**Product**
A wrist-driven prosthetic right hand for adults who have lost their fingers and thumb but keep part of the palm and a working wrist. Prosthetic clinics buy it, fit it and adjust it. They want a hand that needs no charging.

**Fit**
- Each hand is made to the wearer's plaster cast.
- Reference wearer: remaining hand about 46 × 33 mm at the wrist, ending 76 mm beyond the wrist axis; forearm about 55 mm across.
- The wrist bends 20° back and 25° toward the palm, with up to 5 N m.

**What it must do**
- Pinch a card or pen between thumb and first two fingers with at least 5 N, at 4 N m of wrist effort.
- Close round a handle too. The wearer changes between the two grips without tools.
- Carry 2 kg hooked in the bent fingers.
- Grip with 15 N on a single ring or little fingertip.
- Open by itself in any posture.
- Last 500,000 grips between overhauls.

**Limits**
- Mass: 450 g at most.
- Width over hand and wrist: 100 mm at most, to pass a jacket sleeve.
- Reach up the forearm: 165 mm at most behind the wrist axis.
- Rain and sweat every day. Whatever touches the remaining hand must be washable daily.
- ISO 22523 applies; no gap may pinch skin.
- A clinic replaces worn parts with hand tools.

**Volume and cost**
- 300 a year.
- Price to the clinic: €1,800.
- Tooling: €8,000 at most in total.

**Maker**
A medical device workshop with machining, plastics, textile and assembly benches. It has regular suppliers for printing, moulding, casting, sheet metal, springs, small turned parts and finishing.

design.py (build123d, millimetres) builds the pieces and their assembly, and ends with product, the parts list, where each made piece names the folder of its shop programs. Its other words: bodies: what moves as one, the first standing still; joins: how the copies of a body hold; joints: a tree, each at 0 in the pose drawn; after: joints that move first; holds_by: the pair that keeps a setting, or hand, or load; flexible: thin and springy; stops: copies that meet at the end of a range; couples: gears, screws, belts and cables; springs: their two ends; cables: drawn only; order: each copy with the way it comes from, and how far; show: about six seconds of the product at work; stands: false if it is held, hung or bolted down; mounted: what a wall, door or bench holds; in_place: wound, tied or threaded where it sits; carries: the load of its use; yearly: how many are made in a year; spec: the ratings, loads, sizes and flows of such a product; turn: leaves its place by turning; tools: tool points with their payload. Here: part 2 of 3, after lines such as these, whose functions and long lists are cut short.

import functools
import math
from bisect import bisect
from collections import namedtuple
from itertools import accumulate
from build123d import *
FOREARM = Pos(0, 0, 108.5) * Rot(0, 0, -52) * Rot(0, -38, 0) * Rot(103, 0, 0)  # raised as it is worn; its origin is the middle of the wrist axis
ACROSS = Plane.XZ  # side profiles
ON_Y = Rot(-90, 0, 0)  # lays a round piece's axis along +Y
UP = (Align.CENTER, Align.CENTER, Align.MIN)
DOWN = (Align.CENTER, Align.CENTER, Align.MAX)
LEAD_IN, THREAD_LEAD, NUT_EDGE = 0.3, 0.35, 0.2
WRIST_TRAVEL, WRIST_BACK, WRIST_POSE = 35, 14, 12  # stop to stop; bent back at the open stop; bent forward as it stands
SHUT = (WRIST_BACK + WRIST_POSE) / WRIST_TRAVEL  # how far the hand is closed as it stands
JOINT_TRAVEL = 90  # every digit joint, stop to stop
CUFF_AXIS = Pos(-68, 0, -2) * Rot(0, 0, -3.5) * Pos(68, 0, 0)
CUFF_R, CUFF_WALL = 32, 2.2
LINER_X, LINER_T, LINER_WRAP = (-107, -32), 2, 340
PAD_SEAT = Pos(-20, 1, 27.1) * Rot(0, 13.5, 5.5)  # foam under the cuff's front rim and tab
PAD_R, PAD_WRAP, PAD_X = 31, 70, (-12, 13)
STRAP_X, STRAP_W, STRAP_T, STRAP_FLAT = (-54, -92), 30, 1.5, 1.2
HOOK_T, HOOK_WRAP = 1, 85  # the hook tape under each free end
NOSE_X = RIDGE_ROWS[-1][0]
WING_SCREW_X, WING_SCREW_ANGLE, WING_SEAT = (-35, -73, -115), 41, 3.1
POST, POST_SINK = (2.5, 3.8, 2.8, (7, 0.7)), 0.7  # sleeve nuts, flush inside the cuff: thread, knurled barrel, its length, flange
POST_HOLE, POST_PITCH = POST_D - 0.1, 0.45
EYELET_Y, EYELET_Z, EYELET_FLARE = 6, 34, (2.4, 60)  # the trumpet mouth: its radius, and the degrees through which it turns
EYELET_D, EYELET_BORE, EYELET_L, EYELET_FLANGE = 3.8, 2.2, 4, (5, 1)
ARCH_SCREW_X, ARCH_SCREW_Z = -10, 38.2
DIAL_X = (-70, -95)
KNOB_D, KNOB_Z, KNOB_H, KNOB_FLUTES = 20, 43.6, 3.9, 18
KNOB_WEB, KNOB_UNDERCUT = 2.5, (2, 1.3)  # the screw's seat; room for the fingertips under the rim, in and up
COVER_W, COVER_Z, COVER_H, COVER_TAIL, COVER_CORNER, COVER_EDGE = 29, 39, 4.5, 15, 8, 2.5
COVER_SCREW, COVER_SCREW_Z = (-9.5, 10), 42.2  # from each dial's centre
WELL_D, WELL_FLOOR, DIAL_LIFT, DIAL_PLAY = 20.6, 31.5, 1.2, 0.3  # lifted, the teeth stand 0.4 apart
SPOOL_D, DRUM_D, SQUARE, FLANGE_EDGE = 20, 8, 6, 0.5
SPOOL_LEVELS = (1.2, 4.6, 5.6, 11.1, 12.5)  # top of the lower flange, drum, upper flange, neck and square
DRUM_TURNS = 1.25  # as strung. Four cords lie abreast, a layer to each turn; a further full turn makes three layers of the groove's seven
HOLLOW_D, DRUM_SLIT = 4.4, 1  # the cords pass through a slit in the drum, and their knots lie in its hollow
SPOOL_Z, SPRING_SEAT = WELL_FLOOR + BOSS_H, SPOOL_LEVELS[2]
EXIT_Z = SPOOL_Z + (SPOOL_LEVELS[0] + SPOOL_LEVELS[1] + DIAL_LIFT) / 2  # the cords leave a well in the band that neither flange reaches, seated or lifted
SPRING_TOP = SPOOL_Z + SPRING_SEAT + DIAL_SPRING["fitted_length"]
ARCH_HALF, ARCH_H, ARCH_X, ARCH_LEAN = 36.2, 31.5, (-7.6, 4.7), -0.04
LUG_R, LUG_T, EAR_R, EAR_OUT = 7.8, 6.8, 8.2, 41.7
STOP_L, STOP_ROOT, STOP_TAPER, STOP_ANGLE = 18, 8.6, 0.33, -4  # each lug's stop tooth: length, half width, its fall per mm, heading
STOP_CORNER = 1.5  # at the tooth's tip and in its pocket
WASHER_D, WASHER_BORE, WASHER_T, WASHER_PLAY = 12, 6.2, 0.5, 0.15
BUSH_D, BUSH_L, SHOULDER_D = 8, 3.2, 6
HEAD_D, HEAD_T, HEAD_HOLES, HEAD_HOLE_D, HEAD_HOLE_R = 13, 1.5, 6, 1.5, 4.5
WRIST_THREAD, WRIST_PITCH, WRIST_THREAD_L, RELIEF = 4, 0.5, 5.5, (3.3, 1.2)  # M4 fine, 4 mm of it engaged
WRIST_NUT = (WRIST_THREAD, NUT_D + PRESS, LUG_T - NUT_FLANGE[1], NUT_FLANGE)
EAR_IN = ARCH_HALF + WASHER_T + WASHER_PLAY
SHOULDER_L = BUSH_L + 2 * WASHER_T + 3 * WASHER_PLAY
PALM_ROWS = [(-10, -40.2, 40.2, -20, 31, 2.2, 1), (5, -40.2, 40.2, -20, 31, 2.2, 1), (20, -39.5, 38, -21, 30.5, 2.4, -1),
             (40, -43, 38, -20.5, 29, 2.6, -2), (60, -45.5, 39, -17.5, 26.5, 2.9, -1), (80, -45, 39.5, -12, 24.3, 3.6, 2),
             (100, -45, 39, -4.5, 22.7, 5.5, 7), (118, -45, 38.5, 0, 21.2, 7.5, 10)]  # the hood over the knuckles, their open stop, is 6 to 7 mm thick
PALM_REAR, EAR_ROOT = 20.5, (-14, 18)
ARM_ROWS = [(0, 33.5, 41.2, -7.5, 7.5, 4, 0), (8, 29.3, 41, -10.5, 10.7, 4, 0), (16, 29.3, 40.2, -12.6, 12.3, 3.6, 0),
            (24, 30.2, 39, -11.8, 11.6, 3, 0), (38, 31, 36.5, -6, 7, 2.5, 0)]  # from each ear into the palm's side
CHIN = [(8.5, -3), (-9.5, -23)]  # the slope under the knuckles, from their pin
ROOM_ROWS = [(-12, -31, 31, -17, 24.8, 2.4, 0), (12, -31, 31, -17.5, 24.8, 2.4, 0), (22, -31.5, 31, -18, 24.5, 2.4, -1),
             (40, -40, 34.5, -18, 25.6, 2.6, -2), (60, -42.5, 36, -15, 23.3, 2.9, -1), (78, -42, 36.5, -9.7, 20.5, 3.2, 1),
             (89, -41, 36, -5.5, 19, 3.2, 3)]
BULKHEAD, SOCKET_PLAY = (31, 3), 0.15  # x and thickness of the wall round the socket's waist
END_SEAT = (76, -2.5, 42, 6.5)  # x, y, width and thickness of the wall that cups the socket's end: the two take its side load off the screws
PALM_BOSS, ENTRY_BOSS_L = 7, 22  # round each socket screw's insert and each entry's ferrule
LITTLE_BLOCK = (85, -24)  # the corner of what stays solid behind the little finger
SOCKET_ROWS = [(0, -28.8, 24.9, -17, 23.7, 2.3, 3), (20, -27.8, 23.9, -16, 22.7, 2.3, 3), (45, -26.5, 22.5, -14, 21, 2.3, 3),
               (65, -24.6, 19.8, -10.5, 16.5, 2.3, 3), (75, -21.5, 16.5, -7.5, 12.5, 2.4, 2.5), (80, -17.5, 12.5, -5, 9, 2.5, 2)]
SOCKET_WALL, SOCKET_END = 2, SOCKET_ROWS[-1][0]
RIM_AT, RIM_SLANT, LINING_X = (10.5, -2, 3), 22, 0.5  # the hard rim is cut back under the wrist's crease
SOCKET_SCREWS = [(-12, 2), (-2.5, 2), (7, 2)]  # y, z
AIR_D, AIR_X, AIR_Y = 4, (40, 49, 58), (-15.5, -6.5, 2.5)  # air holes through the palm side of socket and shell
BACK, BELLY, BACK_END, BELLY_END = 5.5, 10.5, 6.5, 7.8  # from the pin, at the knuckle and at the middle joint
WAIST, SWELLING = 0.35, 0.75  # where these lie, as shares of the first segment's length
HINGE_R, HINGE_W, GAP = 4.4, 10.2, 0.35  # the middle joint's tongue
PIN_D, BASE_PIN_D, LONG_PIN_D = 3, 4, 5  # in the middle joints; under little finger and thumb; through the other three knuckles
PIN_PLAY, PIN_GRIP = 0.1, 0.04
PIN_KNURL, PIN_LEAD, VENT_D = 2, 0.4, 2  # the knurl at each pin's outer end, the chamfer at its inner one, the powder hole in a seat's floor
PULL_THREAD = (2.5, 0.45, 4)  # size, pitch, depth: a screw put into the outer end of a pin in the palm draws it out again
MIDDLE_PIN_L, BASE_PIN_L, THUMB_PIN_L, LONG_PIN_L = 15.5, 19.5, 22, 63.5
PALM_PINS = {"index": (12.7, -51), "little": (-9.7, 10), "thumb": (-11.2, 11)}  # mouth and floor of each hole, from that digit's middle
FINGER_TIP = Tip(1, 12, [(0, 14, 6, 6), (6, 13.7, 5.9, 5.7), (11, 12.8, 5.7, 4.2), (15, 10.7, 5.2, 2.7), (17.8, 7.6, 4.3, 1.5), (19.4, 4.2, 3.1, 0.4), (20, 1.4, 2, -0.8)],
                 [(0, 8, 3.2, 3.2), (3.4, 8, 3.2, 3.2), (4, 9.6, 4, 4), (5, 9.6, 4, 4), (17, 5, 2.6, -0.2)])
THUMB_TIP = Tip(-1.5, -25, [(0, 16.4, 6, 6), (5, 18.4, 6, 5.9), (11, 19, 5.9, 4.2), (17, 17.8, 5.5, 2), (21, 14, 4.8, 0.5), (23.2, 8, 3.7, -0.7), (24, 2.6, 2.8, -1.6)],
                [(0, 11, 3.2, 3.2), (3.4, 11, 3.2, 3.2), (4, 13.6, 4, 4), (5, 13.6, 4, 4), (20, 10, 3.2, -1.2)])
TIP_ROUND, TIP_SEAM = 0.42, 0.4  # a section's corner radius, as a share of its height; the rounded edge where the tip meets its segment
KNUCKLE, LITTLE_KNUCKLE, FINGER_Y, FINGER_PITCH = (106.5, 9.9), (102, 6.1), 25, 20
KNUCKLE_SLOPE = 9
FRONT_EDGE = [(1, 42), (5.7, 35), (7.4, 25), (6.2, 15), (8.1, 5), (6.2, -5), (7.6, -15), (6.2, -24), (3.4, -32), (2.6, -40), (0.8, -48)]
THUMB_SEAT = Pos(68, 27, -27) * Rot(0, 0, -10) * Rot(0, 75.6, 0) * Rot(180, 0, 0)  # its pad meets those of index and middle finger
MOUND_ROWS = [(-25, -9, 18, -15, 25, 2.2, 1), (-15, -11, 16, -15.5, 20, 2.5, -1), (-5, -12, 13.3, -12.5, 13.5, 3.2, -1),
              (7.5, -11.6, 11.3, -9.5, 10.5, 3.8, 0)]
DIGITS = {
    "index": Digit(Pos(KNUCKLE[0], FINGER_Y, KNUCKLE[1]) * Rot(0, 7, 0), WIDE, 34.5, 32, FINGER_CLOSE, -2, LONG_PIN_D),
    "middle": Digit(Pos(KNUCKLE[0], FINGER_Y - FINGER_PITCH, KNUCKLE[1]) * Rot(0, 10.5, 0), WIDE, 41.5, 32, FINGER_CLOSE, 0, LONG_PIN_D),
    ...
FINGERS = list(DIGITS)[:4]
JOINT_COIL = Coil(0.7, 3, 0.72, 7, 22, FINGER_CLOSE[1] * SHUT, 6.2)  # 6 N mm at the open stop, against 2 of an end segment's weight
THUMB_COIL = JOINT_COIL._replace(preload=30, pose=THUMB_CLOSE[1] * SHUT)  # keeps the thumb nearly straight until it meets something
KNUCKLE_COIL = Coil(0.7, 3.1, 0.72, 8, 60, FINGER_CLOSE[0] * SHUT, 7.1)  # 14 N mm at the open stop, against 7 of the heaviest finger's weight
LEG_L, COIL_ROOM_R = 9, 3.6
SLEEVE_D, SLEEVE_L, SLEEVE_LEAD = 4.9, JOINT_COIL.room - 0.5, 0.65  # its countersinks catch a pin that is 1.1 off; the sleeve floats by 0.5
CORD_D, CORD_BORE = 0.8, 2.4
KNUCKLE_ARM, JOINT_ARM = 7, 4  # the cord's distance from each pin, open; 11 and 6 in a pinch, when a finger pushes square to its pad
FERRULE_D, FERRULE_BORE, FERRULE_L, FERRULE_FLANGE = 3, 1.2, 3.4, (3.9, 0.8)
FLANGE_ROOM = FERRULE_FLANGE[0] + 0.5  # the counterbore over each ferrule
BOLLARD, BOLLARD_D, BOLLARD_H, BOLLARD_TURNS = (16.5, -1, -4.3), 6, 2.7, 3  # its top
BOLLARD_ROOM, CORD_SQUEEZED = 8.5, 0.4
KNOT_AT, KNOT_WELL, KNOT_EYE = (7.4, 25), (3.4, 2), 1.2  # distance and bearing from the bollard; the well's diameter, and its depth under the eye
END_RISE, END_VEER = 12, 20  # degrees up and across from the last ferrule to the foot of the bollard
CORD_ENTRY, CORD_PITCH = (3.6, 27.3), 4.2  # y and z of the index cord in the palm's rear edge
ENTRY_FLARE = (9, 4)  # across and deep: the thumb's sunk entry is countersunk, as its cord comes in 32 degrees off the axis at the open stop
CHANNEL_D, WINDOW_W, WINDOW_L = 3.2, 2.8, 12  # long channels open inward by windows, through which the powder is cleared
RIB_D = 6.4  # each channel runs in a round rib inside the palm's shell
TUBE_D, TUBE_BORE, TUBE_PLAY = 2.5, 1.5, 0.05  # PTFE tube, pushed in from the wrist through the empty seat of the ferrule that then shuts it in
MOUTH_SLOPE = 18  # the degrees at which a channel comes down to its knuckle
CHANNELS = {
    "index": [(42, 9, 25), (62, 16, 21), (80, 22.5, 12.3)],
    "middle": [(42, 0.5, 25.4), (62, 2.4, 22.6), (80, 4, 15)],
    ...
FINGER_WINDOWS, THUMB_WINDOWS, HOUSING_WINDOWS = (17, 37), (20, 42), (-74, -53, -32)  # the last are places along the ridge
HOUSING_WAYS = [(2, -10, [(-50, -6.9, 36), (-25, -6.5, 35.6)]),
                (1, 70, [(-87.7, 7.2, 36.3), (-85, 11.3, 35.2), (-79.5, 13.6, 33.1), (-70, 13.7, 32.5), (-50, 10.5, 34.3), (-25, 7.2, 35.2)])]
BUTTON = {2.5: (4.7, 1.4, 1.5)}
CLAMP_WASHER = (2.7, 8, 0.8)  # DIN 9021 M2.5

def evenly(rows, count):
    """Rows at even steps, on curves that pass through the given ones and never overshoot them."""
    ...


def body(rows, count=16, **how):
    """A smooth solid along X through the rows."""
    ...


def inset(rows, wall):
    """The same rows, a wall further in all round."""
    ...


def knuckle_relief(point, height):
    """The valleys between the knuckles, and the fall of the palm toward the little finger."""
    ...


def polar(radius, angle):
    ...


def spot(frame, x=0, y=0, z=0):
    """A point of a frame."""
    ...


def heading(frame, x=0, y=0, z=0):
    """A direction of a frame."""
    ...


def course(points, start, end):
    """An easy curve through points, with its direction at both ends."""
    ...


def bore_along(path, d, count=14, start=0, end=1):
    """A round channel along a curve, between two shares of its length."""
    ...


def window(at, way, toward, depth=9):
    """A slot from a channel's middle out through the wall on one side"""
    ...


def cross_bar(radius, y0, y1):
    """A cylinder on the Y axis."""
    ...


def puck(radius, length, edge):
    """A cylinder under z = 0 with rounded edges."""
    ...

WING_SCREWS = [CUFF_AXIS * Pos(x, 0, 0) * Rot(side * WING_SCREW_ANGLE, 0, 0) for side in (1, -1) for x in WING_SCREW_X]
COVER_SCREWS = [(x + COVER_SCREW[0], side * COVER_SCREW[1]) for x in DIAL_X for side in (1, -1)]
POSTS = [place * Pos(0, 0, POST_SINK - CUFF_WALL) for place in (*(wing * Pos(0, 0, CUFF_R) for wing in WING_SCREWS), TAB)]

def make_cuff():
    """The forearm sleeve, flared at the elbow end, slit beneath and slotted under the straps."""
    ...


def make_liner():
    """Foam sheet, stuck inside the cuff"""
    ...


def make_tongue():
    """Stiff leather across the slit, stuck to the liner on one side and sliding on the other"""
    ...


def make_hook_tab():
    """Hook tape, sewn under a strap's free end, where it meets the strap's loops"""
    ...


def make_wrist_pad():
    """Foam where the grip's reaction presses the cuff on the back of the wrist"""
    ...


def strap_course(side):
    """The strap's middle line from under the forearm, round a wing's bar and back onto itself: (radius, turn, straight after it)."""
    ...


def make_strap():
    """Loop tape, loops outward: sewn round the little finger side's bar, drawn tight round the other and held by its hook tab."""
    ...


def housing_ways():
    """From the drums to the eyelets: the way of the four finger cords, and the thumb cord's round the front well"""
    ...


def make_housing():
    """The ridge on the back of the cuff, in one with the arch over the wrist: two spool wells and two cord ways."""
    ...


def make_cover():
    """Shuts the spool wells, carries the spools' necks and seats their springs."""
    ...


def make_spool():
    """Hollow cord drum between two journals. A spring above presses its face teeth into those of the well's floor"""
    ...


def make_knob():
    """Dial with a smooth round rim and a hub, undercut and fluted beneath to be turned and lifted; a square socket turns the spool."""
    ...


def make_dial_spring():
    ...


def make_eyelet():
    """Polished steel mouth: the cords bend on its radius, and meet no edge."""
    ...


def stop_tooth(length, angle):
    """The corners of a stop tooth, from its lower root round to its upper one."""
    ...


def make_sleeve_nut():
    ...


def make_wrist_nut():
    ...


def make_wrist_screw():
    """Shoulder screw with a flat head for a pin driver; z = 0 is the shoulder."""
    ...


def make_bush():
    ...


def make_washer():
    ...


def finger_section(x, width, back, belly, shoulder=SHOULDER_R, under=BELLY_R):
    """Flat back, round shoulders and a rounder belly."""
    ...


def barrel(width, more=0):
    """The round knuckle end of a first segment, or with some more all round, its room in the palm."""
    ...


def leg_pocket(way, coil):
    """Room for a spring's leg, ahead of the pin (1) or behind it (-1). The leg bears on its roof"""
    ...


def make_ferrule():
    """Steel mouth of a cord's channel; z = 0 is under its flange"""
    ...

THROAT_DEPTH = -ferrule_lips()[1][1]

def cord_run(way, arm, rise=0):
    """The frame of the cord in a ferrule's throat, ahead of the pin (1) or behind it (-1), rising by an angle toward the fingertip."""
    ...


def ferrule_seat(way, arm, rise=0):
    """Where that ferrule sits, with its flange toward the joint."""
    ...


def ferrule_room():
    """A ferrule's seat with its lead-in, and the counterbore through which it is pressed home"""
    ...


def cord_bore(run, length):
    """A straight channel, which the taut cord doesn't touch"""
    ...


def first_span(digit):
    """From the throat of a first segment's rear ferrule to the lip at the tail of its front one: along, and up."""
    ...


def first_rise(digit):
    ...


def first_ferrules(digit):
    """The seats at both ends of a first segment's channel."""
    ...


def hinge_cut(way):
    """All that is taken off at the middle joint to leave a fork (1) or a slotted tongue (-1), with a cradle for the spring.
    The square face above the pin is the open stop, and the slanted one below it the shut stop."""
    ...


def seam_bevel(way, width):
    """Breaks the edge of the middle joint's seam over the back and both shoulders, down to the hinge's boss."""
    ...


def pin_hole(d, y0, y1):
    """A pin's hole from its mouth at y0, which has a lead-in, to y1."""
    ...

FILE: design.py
def first_segment(digit):
    """Barrel at the knuckle, a waist, a swelling before the fork, and the cord's channel under both pins."""
    (root, waist, swelling, fork, _), length, splay = digit.widths, digit.first, Rot(0, 0, digit.splay)
    rows = [(-1, root, BACK, BELLY), (BACK, root, BACK, BELLY), (WAIST * length, waist, BACK, BELLY), (SWELLING * length, swelling, BACK_END, BELLY_END + 0.5),
            (length, fork, BACK_END, BELLY_END), (length + HINGE_R + 0.5, fork, BACK_END, BELLY_END)]
    with BuildPart() as shaft:
        loft([finger_section(*row) for row in evenly(rows, 12)])
        with Locations((length, 0, 0)):
            add(hinge_cut(1), mode=Mode.SUBTRACT)
            add(seam_bevel(1, fork), mode=Mode.SUBTRACT)
            add(pin_hole(PIN_D - PIN_GRIP, fork / 2, -fork), mode=Mode.SUBTRACT)
        add(cord_bore(cord_run(1, KNUCKLE_ARM, first_rise(digit)), math.hypot(*first_span(digit)) - 0.6), mode=Mode.SUBTRACT)
    with BuildPart() as segment:
        add(shaft.part.moved(splay))
        with BuildSketch(ACROSS):
            Polygon((0, 0), (0, 10), (-5, 10), (-5, -20), polar(20, JOINT_TRAVEL / 2 - 90), align=None)
        extrude(amount=root, both=True, mode=Mode.SUBTRACT)
        add(barrel(root, -0.05))
        with BuildSketch(ACROSS):  # the slot for spring and cord
            Circle(COIL_ROOM_R)
            Polygon((-1, COIL_ROOM_R + GAP), (-8, COIL_ROOM_R + GAP), (-8, -8), (6, -8), (6, -6), (0, 0), align=None)
        extrude(amount=KNUCKLE_COIL.room / 2, both=True, mode=Mode.SUBTRACT)
        add(leg_pocket(1, KNUCKLE_COIL), mode=Mode.SUBTRACT)
        with Locations(*first_ferrules(digit)):
            add(ferrule_room(), mode=Mode.SUBTRACT)
        add(pin_hole(digit.pin + PIN_PLAY, root / 2, -root), mode=Mode.SUBTRACT)
    return segment.part


def tip_seat(digit):
    return Pos(digit.end, 0, -digit.tip.drop) * Rot(0, digit.tip.bend, 0)


def tip_section(x, width, back, belly):
    return finger_section(x, width, back, belly, *[TIP_ROUND * (back + belly)] * 2)


def peg(tip):
    """Carries the soft tip, which snaps over its bead, and backs its pad"""
    with BuildPart() as stub:
        loft([tip_section(*row) for row in tip.peg], ruled=True)
    return stub.part


CLAMP = Pos(BOLLARD) * Rot(180, 0, 0)
TAIL = Pos(BOLLARD) * Rot(0, 0, KNOT_AT[1]) * Pos(0, 0, -CORD_SQUEEZED / 2)  # X is the way of the cord's tail from under the washer to its knot
END_FERRULE = ferrule_seat(1, JOINT_ARM, END_RISE)


def end_segment(digit):
    """Tongue at the middle joint, a sunk bollard and a knot's well for the cord, and the fixed bend to the tip."""
    width, run = digit.widths[-1], cord_run(1, JOINT_ARM, END_RISE)
    with BuildPart() as segment:
        loft([finger_section(-HINGE_R - 0.5, width, BACK_END, BELLY_END), finger_section(digit.end / 2, width, BACK_END - 0.1, BELLY_END - 0.5),
              tip_section(*digit.tip.skin[0]).moved(tip_seat(digit))])
        fillet(segment.faces().sort_by(Axis.X)[-1].edges(), TIP_SEAM)
        add(peg(digit.tip).moved(tip_seat(digit)))
        add(hinge_cut(-1), mode=Mode.SUBTRACT)
        add(seam_bevel(-1, width), mode=Mode.SUBTRACT)
        add(pin_hole(PIN_D + PIN_PLAY, HINGE_W / 2, -width), mode=Mode.SUBTRACT)
        add(ferrule_room().moved(END_FERRULE), mode=Mode.SUBTRACT)
        add(cord_bore(run * Pos(1.5, 0, 0) * Rot(0, 0, END_VEER), BOLLARD_D - 1), mode=Mode.SUBTRACT)
        with Locations(CLAMP * Pos(0, 0, -BOLLARD_H)):
            Cylinder(BOLLARD_ROOM / 2, 10, align=UP, mode=Mode.SUBTRACT)
        add(puck(BOLLARD_D / 2, BOLLARD_H + 1, 0.4).moved(CLAMP))
        with Locations(CLAMP):
            Cylinder(1.75, 5.5, align=DOWN, mode=Mode.SUBTRACT)  # M2.5 insert
        with Locations(TAIL * Pos(KNOT_AT[0], 0, KNOT_WELL[1])):
            Cylinder(KNOT_WELL[0] / 2, 10, align=DOWN, mode=Mode.SUBTRACT)
        with Locations(TAIL * Pos(KNOT_AT[0], 0, 0) * Rot(0, 90, 0)):
            Cylinder(KNOT_EYE / 2, KNOT_AT[0] / 2, align=DOWN, mode=Mode.SUBTRACT)
    return segment.part


def make_index_first_segment():
    return first_segment(DIGITS["index"])


def make_middle_first_segment():
    return first_segment(DIGITS["middle"])


def make_ring_first_segment():
    return first_segment(DIGITS["ring"])


def make_little_first_segment():
    return first_segment(DIGITS["little"])


def make_thumb_first_segment():
    return first_segment(DIGITS["thumb"])


def make_end_segment():
    return end_segment(DIGITS["index"])


def make_little_end_segment():
    return end_segment(DIGITS["little"])


def make_thumb_end_segment():
    return end_segment(DIGITS["thumb"])


def tip_skin(tip):
    with BuildPart() as skin:
        loft([tip_section(*row) for row in tip.skin])
    return skin.part


def soft_tip(tip):
    with BuildPart() as cap:
        add(tip_skin(tip))
        add(peg(tip), mode=Mode.SUBTRACT)
    return cap.part


def make_tip():
    return soft_tip(FINGER_TIP)


def make_thumb_tip():
    return soft_tip(THUMB_TIP)


def coil_ends(coil):
    """The degrees through which a torsion spring is wound as it sits, and the tips of its rear and front leg."""
    turn = 360 * coil.turns + coil.pose
    half = coil.pitch * turn / 720
    return turn, spot(Rot(0, -coil.pose, 0), -LEG_L, -half, coil.r), Vector(LEG_L, half, coil.r)


def torsion_spring(coil):
    """Lies round a joint's pin; closing the joint winds it tighter"""
    _, rear, front = coil_ends(coil)
    start = Plane((0, rear.Y, 0), x_dir=heading(Rot(0, -coil.pose, 0), z=1), z_dir=(0, 1, 0))
    helix = start * Edge.make_helix(coil.pitch, front.Y - rear.Y, coil.r)
    laps = [helix.trim(k / (2 * coil.turns), (k + 1) / (2 * coil.turns)) for k in range(2 * coil.turns)]
    wire = Wire([Edge.make_line(rear, helix @ 0), *laps, Edge.make_line(helix @ 1, front)])
    with BuildPart() as spring:
        with BuildSketch(Plane(wire @ 0, z_dir=wire % 0)):
            Circle(coil.wire / 2)
        sweep(path=wire)
    return spring.part


def make_return_spring():
    return torsion_spring(JOINT_COIL)


def make_thumb_spring():
    return torsion_spring(THUMB_COIL)


def make_knuckle_spring():
    return torsion_spring(KNUCKLE_COIL)


def make_sleeve():
    """The spring's arbor on a middle pin, countersunk so that the pin centres it"""
    with BuildPart() as sleeve:
        Cylinder(SLEEVE_D / 2, SLEEVE_L)
        Hole((PIN_D + PIN_PLAY) / 2)
        chamfer(sleeve.edges().filter_by(GeomType.CIRCLE).group_by(SortBy.RADIUS)[0], SLEEVE_LEAD)
    return sleeve.part


def dowel(length, d, pull=PULL_THREAD):
    """Cold-drawn ground rod, knurled at the end that goes in last (the top), and tapped there if its seat is blind."""
    with BuildPart() as pin:
        Cylinder(d / 2, length, align=UP)
        chamfer(pin.edges().group_by(Axis.Z)[0], PIN_LEAD)
        chamfer(pin.edges().group_by(Axis.Z)[-1], NUT_EDGE)
        if pull:
            thread, pitch, depth = pull
            core, floor = (thread - pitch) / 2, length - depth - 3 * pitch
            with BuildSketch(ACROSS):
                Polygon((0, length), (0, floor - 0.6 * core), (core, floor), (core, length - depth), (thread / 2, length - depth), (thread / 2, length), align=None)
            revolve(axis=Axis.Z, mode=Mode.SUBTRACT)
    return pin.part


def make_middle_pin():
    return dowel(MIDDLE_PIN_L, PIN_D, None)


def make_base_pin():
    return dowel(BASE_PIN_L, BASE_PIN_D)


def make_thumb_pin():
    return dowel(THUMB_PIN_L, BASE_PIN_D)


def make_knuckle_pin():
    return dowel(LONG_PIN_L, LONG_PIN_D)


# ======== Palm
MOUTH = ferrule_seat(-1, KNUCKLE_ARM, -MOUTH_SLOPE)


def leg_seat(digit):
    """The frame in which the knuckle spring's rear leg lies in the palm."""
    return DIGITS[digit].seat * Rot(0, DIGITS[digit].close[0] * SHUT - KNUCKLE_COIL.pose, 0)


def knuckle_room(width):
    """What a first segment sweeps. The hood above is its open stop, and the slanted floor its shut stop."""
    behind = BELLY + 1
    with BuildPart() as room:
        extrude(finger_section(-behind, width + 2 * GAP, BACK, 35), amount=2 * behind, dir=(1, 0, 0))
        with BuildSketch(ACROSS):
            Polygon((0, 0), (0, 20), (-20, 20), polar(30, -90 - JOINT_TRAVEL / 2), align=None)
        extrude(amount=width, both=True, mode=Mode.SUBTRACT)
        add(barrel(width, GAP - 0.05))
    return room.part


def channel_points(name):
    """A channel's course, from its entry in the palm's rear edge."""
    if name == "thumb":
        return CHANNELS[name]
    return [(PALM_REAR + FERRULE_FLANGE[1], CORD_ENTRY[0] - CORD_PITCH * list(DIGITS).index(name), CORD_ENTRY[1]), *CHANNELS[name]]


def palm_ferrules(name):
    """The seats at a channel's entry, and at its mouth under the knuckle pin."""
    entry, second, *_ = channel_points(name)
    out = Vector(entry) - second
    return [Plane(entry, x_dir=Vector(0, 1, 0).cross(out), z_dir=out).location, DIGITS[name].seat * MOUTH]


@functools.cache
def palm_way(name):
    """A tube's bed, from the tail of one ferrule to that of the other."""
    entry, mouth = palm_ferrules(name)
    return course([spot(entry, z=-FERRULE_L), *channel_points(name)[1:], spot(mouth, z=-FERRULE_L)], heading(entry, z=-1), heading(mouth, z=1))


def channel(name):
    """What is cut from the palm for one cord: the tube's bed, a ferrule's seat at each end, and the windows"""
    way = palm_way(name)
    shares = [at / way.length for at in (THUMB_WINDOWS if name == "thumb" else FINGER_WINDOWS)]
    return [bore_along(way, CHANNEL_D), *(ferrule_room().moved(seat) for seat in palm_ferrules(name)),
            *(window(way @ s, way % s, (0, -(way @ s).Y / 3, -(way @ s).Z), 5) for s in shares)]


def cord_tube(name):
    """PTFE tube that lines a channel of the palm, where the cord slides"""
    way = palm_way(name)
    short = TUBE_PLAY / way.length
    with BuildPart() as tube:
        add(bore_along(way, TUBE_D, 14, short, 1 - short))
        add(bore_along(way, TUBE_BORE), mode=Mode.SUBTRACT)
    return tube.part


def palm_skin():
    """The outer body, trimmed to its ears behind and to the scalloped knuckle line in front."""
    front = Pos(KNUCKLE[0], 0, KNUCKLE[1]) * Rot(0, KNUCKLE_SLOPE, 0)
    with BuildPart() as skin:
        add(body(PALM_ROWS, 16, dip=knuckle_relief, spans=36))
        with BuildSketch(Plane(front)):
            with BuildLine():
                Spline(*FRONT_EDGE)
                Polyline(FRONT_EDGE[-1], (30, -60), (30, 60), FRONT_EDGE[0])
            make_face()
        extrude(amount=40, both=True, mode=Mode.SUBTRACT)
        fillet(skin.faces().sort_by(Axis.X)[-1].edges(), 0.7)
        with BuildSketch(Plane(front * Rot(90, 0, 0))):
            Polygon(*CHIN, (20, -30), (20, 0), align=None)
        extrude(amount=60, both=True, mode=Mode.SUBTRACT)
        with BuildSketch(ACROSS):
            with BuildLine():
                ear = CenterArc((0, 0), EAR_R - 0.3, 90, 180)
                above = Spline(ear @ 0, (PALM_REAR, EAR_ROOT[1]), tangents=[(1, 0), (0, 1)])
                below = Spline(ear @ 1, (PALM_REAR, EAR_ROOT[0]), tangents=[(1, 0), (0, -1)])
                Polyline(above @ 1, (PALM_REAR, 50), (-30, 50), (-30, -50), (PALM_REAR, -50), below @ 1)
            make_face()
        extrude(amount=60, both=True, mode=Mode.SUBTRACT)
        fillet([edge for face in skin.faces().sort_by(SortBy.AREA)[-2:] for edge in face.edges() if edge.center().X < PALM_REAR + 1], 1)
    return skin.part


def mound():
    """The ball of the thumb, which ends in its fork"""
    with BuildPart() as ball:
        add(body(MOUND_ROWS, 8))
        fillet(ball.faces().sort_by(Axis.X)[-1].edges(), 0.8)
    return ball.part.moved(THUMB_SEAT)


def ear():
    with BuildPart() as boss:
        add(cross_bar(EAR_R, EAR_IN, EAR_OUT))
        fillet(boss.edges().group_by(Axis.Y)[-1], 1.2)
    return boss.part


def make_palm():
    """The hand's shell, with wrist ears, four knuckle seats, the thumb's mound and five cord channels in ribs."""
    with BuildPart() as room:
        add(body(ROOM_ROWS))
        for digit in DIGITS:
            add(bore_along(palm_way(digit), RIB_D, 10, 0.06), mode=Mode.SUBTRACT)
            with Locations(palm_ferrules(digit)[0]):
                Cylinder(PALM_BOSS / 2, ENTRY_BOSS_L, mode=Mode.SUBTRACT)
        with Locations((BULKHEAD[0], 0, 0)):
            Box(BULKHEAD[1], 100, 100, mode=Mode.SUBTRACT)
        with Locations(END_SEAT[:2]):
            Box(END_SEAT[3], END_SEAT[2], 100, align=(Align.MIN, Align.CENTER, Align.CENTER), mode=Mode.SUBTRACT)
        with Locations(*SOCKET_HOLES):
            Cylinder(PALM_BOSS / 2, 20, align=DOWN, mode=Mode.SUBTRACT)
        with Locations(LITTLE_BLOCK):
            Box(20, 30, 100, align=(Align.MIN, Align.MAX, Align.CENTER), mode=Mode.SUBTRACT)
        add(body(inset(SOCKET_ROWS, -SOCKET_PLAY)))
    arm = body(ARM_ROWS, 8)
    with BuildPart() as palm:
        add(palm_skin())
        add([mound(), arm, arm.mirror(ACROSS)])
        add(room.part, mode=Mode.SUBTRACT)
        with BuildSketch(ACROSS) as relief:  # room for the arch; its stop teeth end the wrist's travel both ways
            Polygon(*stop_tooth(STOP_L + 1, STOP_ANGLE - WRIST_BACK)[:3], *stop_tooth(STOP_L + 1, STOP_ANGLE - WRIST_BACK + WRIST_TRAVEL)[1:], align=None)
            fillet(relief.vertices().sort_by(Axis.X)[-4:], STOP_CORNER)
            Circle(EAR_R + 0.6)
            with Locations(Rot(0, 0, -WRIST_BACK) * Pos(ARCH_X[1] + 0.5, 0)):
                Rectangle(30, 40, align=(Align.MAX, Align.CENTER))
        extrude(amount=EAR_IN, both=True, mode=Mode.SUBTRACT)
        with Locations(Rot(0, 0, 0), Rot(180, 0, 0)):
            add(ear())
            add(cross_bar(HEAD_D / 2 + 0.3, EAR_IN + BUSH_L, 50), mode=Mode.SUBTRACT)
            with Locations(Pos(0, EAR_IN + BUSH_L, 0) * ON_Y):
                Cone(BUSH_D / 2 - LEAD_IN, BUSH_D / 2 + LEAD_IN, 2 * LEAD_IN, align=DOWN, mode=Mode.SUBTRACT)
        add(cross_bar(BUSH_D / 2, -50, 50), mode=Mode.SUBTRACT)
        for digit, (seat, widths, *_) in DIGITS.items():
            add(knuckle_room(widths[0]).moved(seat), mode=Mode.SUBTRACT)
            add(leg_pocket(-1, KNUCKLE_COIL).moved(leg_seat(digit)), mode=Mode.SUBTRACT)
            for cut in channel(digit):
                add(cut, mode=Mode.SUBTRACT)
        with Locations(palm_ferrules("thumb")[0] * Pos(0, 0, FERRULE_FLANGE[1])):
            Cone(FLANGE_ROOM / 2, ENTRY_FLARE[0] / 2, ENTRY_FLARE[1], align=UP, mode=Mode.SUBTRACT)
        for digit, (mouth, floor) in PALM_PINS.items():
            add(pin_hole(DIGITS[digit].pin - PIN_GRIP, mouth, floor).moved(DIGITS[digit].seat), mode=Mode.SUBTRACT)
            add(cross_bar(VENT_D / 2, mouth, floor + math.copysign(4, floor)).moved(DIGITS[digit].seat), mode=Mode.SUBTRACT)
        with Locations(*SOCKET_HOLES):
            Cylinder(1.5, SOCKET_WALL + 4.5, align=DOWN, mode=Mode.SUBTRACT)  # M2 inserts
        with Locations(*AIR_HOLES):
            Cylinder(AIR_D / 2, 25, align=DOWN, mode=Mode.SUBTRACT)
    return palm.part


SOCKET_HOLES = [Pos(SOCKET_END - SOCKET_WALL, y, z) * Rot(0, -90, 0) for y, z in SOCKET_SCREWS]
AIR_HOLES = [Pos(x, y, 0) for x in AIR_X for y in AIR_Y]


def stump(longer, lining=0):
    """The inside of the socket, or of its liner, which is the shape of the wearer's plaster cast, run on past the rim."""
    wall = SOCKET_WALL + lining
    rows = inset(SOCKET_ROWS, wall)
    rows = [(rows[0][0] - longer, *inset(rows[:1], -longer / 19)[0][1:]), *rows[1:-2],
            (rows[-2][0] - wall / 3, *rows[-2][1:]), (SOCKET_END - wall, *inset(rows[-1:], -wall / 2)[0][1:])]
    return body(rows)


def make_socket():
    """Thermoformed cup for the stump, its rim rounded; on the palm side it is cut back, and drilled for air."""
    with BuildPart() as socket:
        add(body(SOCKET_ROWS))
        add(stump(3), mode=Mode.SUBTRACT)
        split(bisect_by=Plane(Pos(RIM_AT) * Rot(0, 90 - RIM_SLANT, 0)))
        fillet(socket.faces().sort_by(Axis.X)[0].edges(), 0.3)
        with Locations(*SOCKET_HOLES):
            Cylinder(1.1, 5, align=DOWN, mode=Mode.SUBTRACT)
            Cone(1, 2.25, 1.25, align=DOWN, mode=Mode.SUBTRACT)
        with Locations(*AIR_HOLES):
            Cylinder(AIR_D / 2, 25, align=DOWN, mode=Mode.SUBTRACT)
    return socket.part


def make_socket_liner():
    """Polyester spacer knit, heat-set on the cast: it covers the screw heads and pads the rim. It is pushed in without glue, and pulled out to be washed"""
    with BuildPart() as lining:
        add(stump(3))
        add(stump(4, LINER_T), mode=Mode.SUBTRACT)
        split(bisect_by=Plane.YZ.offset(LINING_X))
    return lining.part


# ======== Standard parts
def button_screw(d, length):
    head, high, key = BUTTON[d]
    with BuildPart() as screw:
        with BuildSketch(ACROSS):
            with BuildLine():
                Polyline((0.2 * head, high), (0, high), (0, -length), (0.38 * d, -length), (d / 2, 0.12 * d - length), (d / 2, 0), (head / 2, 0), (head / 2, 0.15 * high))
                RadiusArc((0.2 * head, high), (head / 2, 0.15 * high), 0.6 * head)
            make_face()
        revolve(axis=Axis.Z)
        with BuildSketch(Plane.XY.offset(high)):
            RegularPolygon(key / 2, 6, major_radius=False)
        extrude(amount=-0.7 * high, mode=Mode.SUBTRACT)
    return screw.part


def pan_screw(d, length):
    with BuildPart() as screw:
        Cylinder(d, 0.8 * d, align=UP)
        fillet(screw.edges().group_by(Axis.Z)[-1], 0.45 * d)
        Cylinder(d / 2, length, align=DOWN)
        with Locations(Pos(0, 0, 0.8 * d), Pos(0, 0, 0.8 * d) * Rot(0, 0, 90)):
            Box(d, d / 4, d, mode=Mode.SUBTRACT)
    return screw.part


def sunk_screw(d, length):
    with BuildPart() as screw:
        Cone(d / 2, 1.12 * d, 0.62 * d, align=DOWN)
        Cylinder(d / 2, length, align=DOWN)
        with BuildSketch():
            RegularPolygon(0.32 * d, 6, major_radius=False)
        extrude(amount=-0.4 * d, mode=Mode.SUBTRACT)
    return screw.part


def plain_washer():
    bore, outside, thickness = CLAMP_WASHER
    with BuildPart() as washer:
        Cylinder(outside / 2, thickness, align=UP)
        Hole(bore / 2)
    return washer.part


def insert(d, length):
    with BuildPart() as brass:
        Cylinder(d / 2 + 0.5, length, align=DOWN)
        Hole(d / 2)
    return brass.part


# ======== Where everything stands
PALM = FOREARM * Rot(0, WRIST_POSE, 0)
SEAT = {name: PALM * digit.seat for name, digit in DIGITS.items()}
FIRST = {name: SEAT[name] * Rot(0, digit.close[0] * SHUT, 0) for name, digit in DIGITS.items()}
FORK = {name: FIRST[name] * Rot(0, 0, digit.splay) * Pos(digit.first, 0, 0) for name, digit in DIGITS.items()}
END = {name: FORK[name] * Rot(0, digit.close[1] * SHUT, 0) for name, digit in DIGITS.items()}
TIP = {name: END[name] * tip_seat(digit) for name, digit in DIGITS.items()}
CLAMPS = [place * CLAMP for place in END.values()]
FERRULES = {name: [*(PALM * seat for seat in palm_ferrules(name)), *(FIRST[name] * seat for seat in first_ferrules(digit)), END[name] * END_FERRULE]
            for name, digit in DIGITS.items()}  # from the wrist outward

HOOK_ANGLE = sum(turn for _, turn, _ in strap_course(1)) + HOOK_WRAP / 2
PIVOTS = [FOREARM * Rot(side * 90, 0, 0) for side in (1, -1)]  # z points outward
DIALS = [FOREARM * Pos(x, 0, 0) * Rot(0, 0, leaves) for x, (_, leaves, _) in zip(DIAL_X, HOUSING_WAYS)]  # x is the way that the cords leave

if __name__ == "__main__":
    end, tip, spring, sleeve = make_end_segment(), make_tip(), make_return_spring(), make_sleeve()
    strap, spool, knob, dial_spring, eyelet = make_strap(), make_spool(), make_knob(), make_dial_spring(), make_eyelet()
    wrist_screw, bush, washer = make_wrist_screw(), make_bush(), make_washer()
    sleeve_nut, wrist_nut, middle_pin = make_sleeve_nut(), make_wrist_nut(), make_middle_pin()
    hook_tab, knuckle_spring, ferrule = make_hook_tab(), make_knuckle_spring(), make_ferrule()
    assembly = Compound(children=[
        FOREARM * make_cuff(),  # Cuff-1
        FOREARM * CUFF_AXIS * make_liner(),  # Liner-1
        FOREARM * CUFF_AXIS * Rot(180, 0, 0) * make_tongue(),  # Tongue-1
        FOREARM * CUFF_AXIS * PAD_SEAT * Pos(0, 0, -PAD_R) * make_wrist_pad(),  # Wrist pad-1
        *[FOREARM * CUFF_AXIS * Pos(x, 0, 0) * strap for x in STRAP_X],  # Strap
        *[FOREARM * CUFF_AXIS * Pos(x, 0, 0) * Rot(HOOK_ANGLE, 0, 0) * hook_tab for x in STRAP_X],  # Hook tab
        FOREARM * make_housing(),  # Housing-1
        *[FOREARM * place * Pos(0, 0, CUFF_R + WING_SEAT) * button_screw(2.5, 5) for place in WING_SCREWS],  # Wing screw
        *[FOREARM * place * sleeve_nut for place in POSTS],  # Sleeve nut
        *[FOREARM * Pos(NOSE_X, side * EYELET_Y, EYELET_Z) * Rot(0, 90, 0) * eyelet for side in (-1, 1)],  # Eyelet
        FOREARM * Pos(0, 0, COVER_Z) * make_cover(),  # Tensioner cover-1
        *[FOREARM * Pos(x, y, COVER_Z) * insert(2, 3) for x, y in COVER_SCREWS],  # Cover insert
        *[FOREARM * Pos(x, y, COVER_SCREW_Z) * pan_screw(2, 6) for x, y in COVER_SCREWS],  # Cover screw
        *[dial * Pos(0, 0, SPOOL_Z + SPRING_SEAT) * dial_spring for dial in DIALS],  # Dial spring
        *[dial * Pos(0, 0, SPOOL_Z) * spool for dial in DIALS],  # Spool
        *[dial * Pos(0, 0, SPOOL_Z + SPOOL_LEVELS[-1]) * insert(2.5, 4) for dial in DIALS],  # Spool insert
        *[dial * Pos(0, 0, KNOB_Z) * knob for dial in DIALS],  # Knob
        *[dial * Pos(0, 0, KNOB_Z + KNOB_WEB) * button_screw(2.5, 5) for dial in DIALS],  # Knob screw
        FOREARM * Pos(ARCH_SCREW_X, 0, ARCH_SCREW_Z) * button_screw(2.5, 14),  # Arch screw-1
        *[pivot * Pos(0, 0, ARCH_HALF - WRIST_NUT[2]) * wrist_nut for pivot in PIVOTS],  # Wrist nut
        *[pivot * Pos(0, 0, ARCH_HALF) * wrist_screw for pivot in PIVOTS],  # Wrist screw
        *[pivot * Pos(0, 0, ARCH_HALF + z) * washer for z in (0, SHOULDER_L - WASHER_T) for pivot in PIVOTS],  # Thrust washer
        *[pivot * Pos(0, 0, EAR_IN) * bush for pivot in PIVOTS],  # Wrist bush
        PALM * make_palm(),  # Palm-1
        PALM * make_socket(),  # Stump socket-1
        *[PALM * hole * Pos(0, 0, -SOCKET_WALL) * insert(2, 3) for hole in SOCKET_HOLES],  # Socket insert
        *[PALM * hole * sunk_screw(2, 5) for hole in SOCKET_HOLES],  # Socket screw
        PALM * make_socket_liner(),  # Socket liner-1
        PALM * cord_tube("index"),  # Index cord tube-1
        PALM * cord_tube("middle"),  # Middle cord tube-1
        PALM * cord_tube("ring"),  # Ring cord tube-1
        PALM * cord_tube("little"),  # Little cord tube-1
        PALM * cord_tube("thumb"),  # Thumb cord tube-1
        FIRST["index"] * make_index_first_segment(),  # Index first segment-1
        FIRST["middle"] * make_middle_first_segment(),  # Middle first segment-1
        FIRST["ring"] * make_ring_first_segment(),  # Ring first segment-1
        FIRST["little"] * make_little_first_segment(),  # Little first segment-1
        FIRST["thumb"] * make_thumb_first_segment(),  # Thumb first segment-1
        *[END[d] * end for d in ("index", "middle", "ring")],  # End segment
        END["little"] * make_little_end_segment(),  # Little end segment-1
        END["thumb"] * make_thumb_end_segment(),  # Thumb end segment-1
        *[TIP[name] * tip for name in FINGERS],  # Soft tip
        TIP["thumb"] * make_thumb_tip(),  # Thumb soft tip-1
        *[place * ferrule for places in FERRULES.values() for place in places],  # Ferrule
        *[place * insert(2.5, 4) for place in CLAMPS],  # Clamp insert
        *[place * Pos(0, 0, CORD_SQUEEZED) * plain_washer() for place in CLAMPS],  # Clamp washer
        *[place * Pos(0, 0, CORD_SQUEEZED + CLAMP_WASHER[2]) * button_screw(2.5, 5) for place in CLAMPS],  # Clamp screw
        *[place * knuckle_spring for place in FIRST.values()],  # Knuckle spring
        *[END[name] * spring for name in FINGERS],  # Return spring
        END["thumb"] * make_thumb_spring(),  # Thumb spring-1
        *[place * ON_Y * sleeve for place in END.values()],  # Spring sleeve
        *[place * Pos(0, -MIDDLE_PIN_L / 2, 0) * ON_Y * middle_pin for place in END.values()],  # Middle pin
        SEAT["index"] * Pos(0, PALM_PINS["index"][1], 0) * ON_Y * make_knuckle_pin(),  # Knuckle pin-1
        SEAT["little"] * Pos(0, PALM_PINS["little"][1], 0) * Rot(90, 0, 0) * make_base_pin(),  # Base pin-1
        SEAT["thumb"] * Pos(0, PALM_PINS["thumb"][1], 0) * Rot(90, 0, 0) * make_thumb_pin(),  # Thumb pin-1
    ])


# ======== The product
def copies(name, *numbers):
    return [f"{name}-{k}" for k in numbers]


def put(what, frame, travel=20, **way):
    return {"put": what if isinstance(what, list) else [what], "from": heading(frame, **way), "travel": travel}


def station(body_name, frame, point=(0, 0, 0), way=(1, 0, 0)):
    return [body_name, spot(frame, *point), heading(frame, *way)]


def knot(body_name, frame):
    """A stopper knot that begins at a frame's origin and lies along its X axis"""
    turns = [frame * Pos(0.6 + 0.18 * k, 0, 0) * Rot(90 * k, 0, 0) for k in range(7)]
    return [station(body_name, frame), *(station(body_name, turn, (0, 0.8 * CORD_D, 0), (0.2, 0, 1)) for turn in turns)]


def cord_on_drum(name):
    """From its knot in the spool's hollow, out through the slit and round the drum: the finger cords abreast, each on its own first turn; the thumb's in one layer."""
    thumb, steps = name == "thumb", round(8 * DRUM_TURNS)
    layer, dial, core = HOUSING_WAYS[thumb][0], list(TENSIONERS)[thumb], (DRUM_D + CORD_D) / 2
    level = EXIT_Z if thumb else SPOOL_Z + SPOOL_LEVELS[0] + (SPOOL_LEVELS[1] - SPOOL_LEVELS[0]) * (FINGERS.index(name) + 0.5) / len(FINGERS)
    turns = [DIALS[thumb] * Pos(0, 0, level - thumb * CORD_D * k / 8) * Rot(0, 0, -45 * k) for k in range(steps, -1, -1)]
    tied = knot(dial, turns[0] * Pos(0, -HOLLOW_D / 2, 0) * Rot(0, 0, 90))
    return [*([dial, at, -way] for _, at, way in tied[::-1]), station(dial, turns[0], (CORD_D / 2, -DRUM_D / 2, 0), (1, -1, 0)),
            *(station(dial, turn, (0, -core - (layer - 1) * CORD_D * (k >= 8), 0)) for k, turn in enumerate(turns) if k)]


def cord_on_bollard(name):
    """Round the bollard, in under its washer, and out through the eye to the knot."""
    link, steps, tail = f"{name} end", 4 * BOLLARD_TURNS, END[name] * TAIL
    turns = [END[name] * Pos(BOLLARD) * Pos(0, 0, BOLLARD_H - CORD_D / 2 - (BOLLARD_H - CORD_SQUEEZED) * k / steps) * Rot(0, 0, END_VEER - 90 * k) for k in range(steps + 1)]
    return [*(station(link, turn, (0, (BOLLARD_D + CORD_D) / 2, 0)) for turn in turns),
            *(station(link, tail * Rot(0, 0, -90 * k), (0, r, 0)) for k, r in enumerate((2.6, 1.8, 1.7, 1.7), 1)),
            station(link, tail, (BOLLARD_ROOM / 2, 0, 0)), *knot(link, tail * Pos(KNOT_AT[0] - KNOT_WELL[0] / 2, 0, 0))]


def cord(name):
    """A closing cord: from its drum through housing, eyelet and palm, under both pins and round its bollard. It lies still in the housing, and slides in the hand."""
    thumb = name == "thumb"
    way, tube, (entry, mouth, rear, front, last) = housing_ways()[thumb], palm_way(name), FERRULES[name]
    lane = Vector(0, 0, 0) if thumb else Vector(0, *polar(0.75 * CORD_D, (-45, 45, -135, 135)[FINGERS.index(name)]))
    leaves, enters = spot(FOREARM, NOSE_X + EYELET_FLANGE[1], (way @ 1).Y + lane.Y, EYELET_Z + lane.Z), spot(entry, z=FERRULE_FLANGE[1])
    inward, outward = [((0, 0, z), (0, 0, -1)) for z in (-THROAT_DEPTH, -FERRULE_L)], [((0, 0, z), (0, 0, 1)) for z in (-FERRULE_L, -THROAT_DEPTH)]
    return {"d": CORD_D, "finish": "#d8d23c plastic", "through": [
        *cord_on_drum(name),
        *(station("forearm", FOREARM, way @ s + lane, way % s) for s in (0.1, 0.15, 0.2, 0.28, 0.4, 0.55, 0.7, 0.85, 1)),
        ["forearm", leaves, (enters - leaves).normalized()], ["palm", enters, (enters - leaves).normalized()],
        *(station("palm", PALM, tube @ (k / 8), tube % (k / 8)) for k in range(8)),
        *(station(link, seat, *at) for link, seat, ats in (("palm", mouth, outward), (f"{name} first", rear, inward), (f"{name} first", front, outward[1:]),
                                                           (f"{name} end", last, inward)) for at in ats),
        *cord_on_bollard(name)]}


def ferrules(name, *places):
    """A cord's ferrules, counted from the wrist: 1 and 2 are in the palm, 3 and 4 in the first segment, 5 in the end segment."""
    return copies("Ferrule", *(len(FERRULES[name]) * (NUMBER[name] - 1) + k for k in places))


def press_ferrules(name, *places):
    return [put(ferrules(name, k), FERRULES[name][k - 1], z=1) for k in places]


def made(name, material, finish, **more):
    return {name: {"folder": name.lower().replace(" ", "_"), "material": material, "finish": finish, **more}}


def tapped(nut, pitch):
    thread, _, length, flange = nut
    return [{"male": False, "d": thread, "pitch": pitch, "from": [0, 0, length], "to": [0, 0, -flange[1]]}]


def pull_thread(length):
    thread, pitch, depth = PULL_THREAD
    return [{"male": False, "d": thread, "pitch": pitch, "from": [0, 0, length], "to": [0, 0, length - depth]}]


GLOSS, MATT, STAINLESS = "#0b0b0c gloss paint", "#18181a plastic", "stainless steel 303"
NUMBER = {name: k + 1 for k, name in enumerate(DIGITS)}
FIRST_COPY = {name: f"{name.title()} first segment-1" for name in DIGITS}
END_COPY = dict(zip(DIGITS, [*copies("End segment", 1, 2, 3), "Little end segment-1", "Thumb end segment-1"]))
TIP_COPY = dict(zip(DIGITS, [*copies("Soft tip", 1, 2, 3, 4), "Thumb soft tip-1"]))
JOINT_SPRING = dict(zip(DIGITS, [*((copy, JOINT_COIL) for copy in copies("Return spring", 1, 2, 3, 4)), ("Thumb spring-1", THUMB_COIL)]))
TENSIONERS = {"finger dial": 1, "thumb dial": 2}
WRIST_RANGE = [-WRIST_BACK - WRIST_POSE, WRIST_TRAVEL - WRIST_BACK - WRIST_POSE]
TUBES = [f"{name.title()} cord tube-1" for name in DIGITS]
# name, the body that it is on and the one that it moves, their pieces, its frame, its angle when shut, its spring and that spring's sizes
DIGIT_JOINTS = [joint for name, k in NUMBER.items() for joint in (
    (f"{name} knuckle", "palm", f"{name} first", [FIRST_COPY[name], "Palm-1"], FIRST[name], DIGITS[name].close[0], (f"Knuckle spring-{k}", KNUCKLE_COIL)),
    (f"{name} joint", f"{name} first", f"{name} end", [END_COPY[name], FIRST_COPY[name]], END[name], DIGITS[name].close[1], JOINT_SPRING[name]))]

product = {
    "name": "Wrist-driven prosthetic hand",
    "yearly": 300,
    "pieces": {
        **made("Cuff", "PA12", MATT), **made("Liner", "foam", "black foam"), **made("Strap", "fabric", "black fabric"),
        **made("Hook tab", "fabric", "black fabric"), **made("Tongue", "leather", MATT), **made("Wrist pad", "foam", "black foam"),
        **made("Housing", "PA12", GLOSS), **made("Tensioner cover", "PA12", GLOSS), **made("Knob", "PA12", GLOSS), **made("Spool", "PA12", MATT),
        **made("Dial spring", "stainless steel 304", "stainless steel"), **made("Eyelet", STAINLESS, "stainless steel"),
        **made("Sleeve nut", STAINLESS, "stainless steel", threads=tapped(POST, POST_PITCH)),
        **made("Wrist nut", STAINLESS, "stainless steel", threads=tapped(WRIST_NUT, WRIST_PITCH)),
        **made("Wrist bush", "brass C360", "brass"), **made("Thrust washer", "acetal (POM)", MATT),
        **made("Wrist screw", STAINLESS, "stainless steel", threads=[{"male": True, "d": WRIST_THREAD, "pitch": WRIST_PITCH, "from": [0, 0, -RELIEF[1]], "to": [0, 0, -WRIST_THREAD_L]}]),
        **made("Palm", "PA12", GLOSS), **made("Stump socket", "PETG", MATT), **made("Socket liner", "fabric", "black fabric"),
        **{key: piece for name in DIGITS for key, piece in made(f"{name.title()} first segment", "PA12", GLOSS).items()},
        **made("End segment", "PA12", GLOSS), **made("Little end segment", "PA12", GLOSS), **made("Thumb end segment", "PA12", GLOSS),
        **made("Soft tip", "silicone", "#303034 rubber"), **made("Thumb soft tip", "silicone", "#303034 rubber"),
        **made("Ferrule", "stainless steel 304", "blackened stainless steel"),
        **made("Return spring", "stainless spring steel 301", "stainless steel"), **made("Thumb spring", "stainless spring steel 301", "stainless steel"),
        **made("Knuckle spring", "stainless spring steel 301", "stainless steel"), **made("Spring sleeve", "acetal (POM)", MATT),
        **made("Middle pin", STAINLESS, "stainless steel"), **made("Knuckle pin", STAINLESS, "stainless steel", threads=pull_thread(LONG_PIN_L)),
        **made("Base pin", STAINLESS, "stainless steel", threads=pull_thread(BASE_PIN_L)), **made("Thumb pin", STAINLESS, "stainless steel", threads=pull_thread(THUMB_PIN_L)),
        **{f"{name.title()} cord tube": {"bought": f"PTFE tube {TUBE_D} x {TUBE_BORE}, {palm_way(name).length - 2 * TUBE_PLAY:.1f} long",
                                         "material": "PTFE", "finish": "white plastic", "flexible": True} for name in DIGITS},
        # Wrist, wing, arch and knob screws are set with medium thread locker. The others go in dry: it would craze the socket.
        "Wing screw": {"bought": "ISO7380 M2.5x5", "finish": "blackened stainless steel"},
        "Knob screw": {"bought": "ISO7380 M2.5x5", "finish": "blackened stainless steel"},
        "Cover screw": {"bought": "ISO7045 M2x6", "finish": "blackened stainless steel"},
        "Arch screw": {"bought": "ISO7380 M2.5x14", "finish": "stainless steel"},
        "Socket screw": {"bought": "ISO10642 M2x5", "finish": "stainless steel"},
        "Cover insert": {"bought": "INSERT M2x3"}, "Socket insert": {"bought": "INSERT M2x3"},
        "Spool insert": {"bought": "INSERT M2.5x4"}, "Clamp insert": {"bought": "INSERT M2.5x4"},
        "Clamp washer": {"bought": "large washer DIN 9021 M2.5", "material": "stainless steel 304", "finish": "blackened stainless steel"},
        "Clamp screw": {"bought": "ISO7380 M2.5x5", "finish": "blackened stainless steel"},
    },
    "bodies": {
        "forearm": ["Cuff-1"],
        "palm": ["Palm-1", "Stump socket-1", "Socket liner-1", *TUBES, "Knuckle pin-1", "Base pin-1", "Thumb pin-1", *copies("Wrist bush", 1, 2),
                 *copies("Socket insert", 1, 2, 3), *copies("Socket screw", 1, 2, 3), *(part for name in DIGITS for part in ferrules(name, 1, 2))],
        **{f"{name} first": [FIRST_COPY[name], f"Middle pin-{k}", f"Knuckle spring-{k}", *ferrules(name, 3, 4)] for name, k in NUMBER.items()},
        **{f"{name} end": [END_COPY[name], TIP_COPY[name], JOINT_SPRING[name][0], *ferrules(name, 5),
                           *(f"{part}-{k}" for part in ("Spring sleeve", "Clamp insert", "Clamp washer", "Clamp screw"))] for name, k in NUMBER.items()},
        **{name: [f"Spool-{k}", f"Spool insert-{k}", f"Knob-{k}", f"Knob screw-{k}"] for name, k in TENSIONERS.items()},
    },
    "joins": [
        ["Liner-1", "Cuff-1", "glue"], ["Wrist pad-1", "Cuff-1", "glue"], ["Tongue-1", "Liner-1", "glue"],
        ["Socket liner-1", "Stump socket-1", "press"],  # a dry push fit, in and out by hand: the socket is formed over the squeezed knit, which springs back
        *[[f"Hook tab-{k}", f"Strap-{k}", "sew"] for k in (1, 2)],
        *[[strap, "Housing-1", "sew"] for strap in copies("Strap", 1, 2)],  # each is sewn to itself, in a loop round the housing's bar
        # The brass inserts are melted in with a hot tip, not pressed cold
        *[[part, "Housing-1", "press"] for part in copies("Cover insert", 1, 2, 3, 4)],
        *[[part, "Palm-1", "press"] for part in copies("Socket insert", 1, 2, 3)],
        *[[f"Spool insert-{k}", f"Spool-{k}", "press"] for k in (1, 2)],
        *[[f"Clamp insert-{k}", END_COPY[name], "press"] for name, k in NUMBER.items()],
        # Nuts, eyelets, ferrules, bushes and pins are pressed in on a knurl, which is drawn plain
        *[[part, "Cuff-1", "press"] for part in copies("Sleeve nut", *range(1, len(POSTS) + 1))],
        *[[part, "Housing-1", "press"] for part in copies("Eyelet", 1, 2) + copies("Wrist nut", 1, 2)],
        *[[part, "Palm-1", "press"] for part in ["Knuckle pin-1", "Base pin-1", "Thumb pin-1", *copies("Wrist bush", 1, 2)]],
        *[[f"Middle pin-{k}", FIRST_COPY[name], "press"] for name, k in NUMBER.items()],
        *[[part, host, "press"] for name in DIGITS for host, places in (("Palm-1", (1, 2)), (FIRST_COPY[name], (3, 4)), (END_COPY[name], (5,)))
          for part in ferrules(name, *places)],
        *[[TIP_COPY[name], END_COPY[name], "snap"] for name in DIGITS],
    ],
    "joints": [
        # Nothing locks the wrist: the wearer's own wrist moves and holds it.
        {"name": "wrist", "type": "hinge", "on": "forearm", "moves": "palm", "at": spot(FOREARM), "axis": heading(FOREARM, y=1), "range": WRIST_RANGE, "holds_by": "hand"},
        *[{"name": name, "type": "hinge", "on": on, "moves": moves, "at": spot(frame), "axis": heading(frame, y=1), "range": [-shut * SHUT, JOINT_TRAVEL - shut * SHUT]}
          for name, on, moves, _, frame, shut, _ in DIGIT_JOINTS],
        # A dial winds in by clicking over its ramps, is lifted only to let cord out, and turns for as long as there is cord
        *[{"name": name, "type": "turn-slide", "on": "forearm", "moves": name, "at": spot(DIALS[k - 1], z=COVER_Z), "axis": heading(FOREARM, z=1),
           "range": {"slide": [0, DIAL_LIFT], "turn": [-360, 360]}, "after": {f"{name}.slide": DIAL_LIFT}, "holds_by": [f"Spool-{k}", "Housing-1"]}
          for name, k in TENSIONERS.items()],
    ],
    "stops": [
        *[{"joint": "wrist", "at": angle, "between": ["Palm-1", "Housing-1"]} for angle in WRIST_RANGE],
        *[{"joint": name, "at": -shut * SHUT, "between": pair} for name, _, _, pair, _, shut, _ in DIGIT_JOINTS],
        *[{"joint": f"{name}.slide", "at": at, "between": [f"Spool-{k}", part]} for name, k in TENSIONERS.items() for at, part in ((0, "Housing-1"), (DIAL_LIFT, "Tensioner cover-1"))],
    ],
    # One cord bends both joints of a digit: the springs, the dial and the thing held share out its travel, and the second half of the stroke only
    # squeezes. Fixed ratios, which reach the pinch at the wrist's stop
    "couples": [{"follows": name, "drive": "wrist", "ratio": shut / WRIST_TRAVEL, "cable": True} for name, *_, shut, _ in DIGIT_JOINTS],
    "springs": [
        *[{"copy": copy, "from": [on, spot(frame, *coil_ends(coil)[1])], "to": [moves, spot(frame, *coil_ends(coil)[2])]} for _, on, moves, _, frame, _, (copy, coil) in DIGIT_JOINTS],
        *[{"copy": f"Dial spring-{k}", "from": [name, spot(DIALS[k - 1], z=SPOOL_Z + SPRING_SEAT)], "to": ["forearm", spot(DIALS[k - 1], z=SPRING_TOP)]}
          for name, k in TENSIONERS.items()],
    ],
    # The wearer's wrist is the only power: there is no supply, motor, sensor or wire. Five braided polyethylene cords, rated 440 N, carry it to the digits.
    "cables": [cord(name) for name in DIGITS],
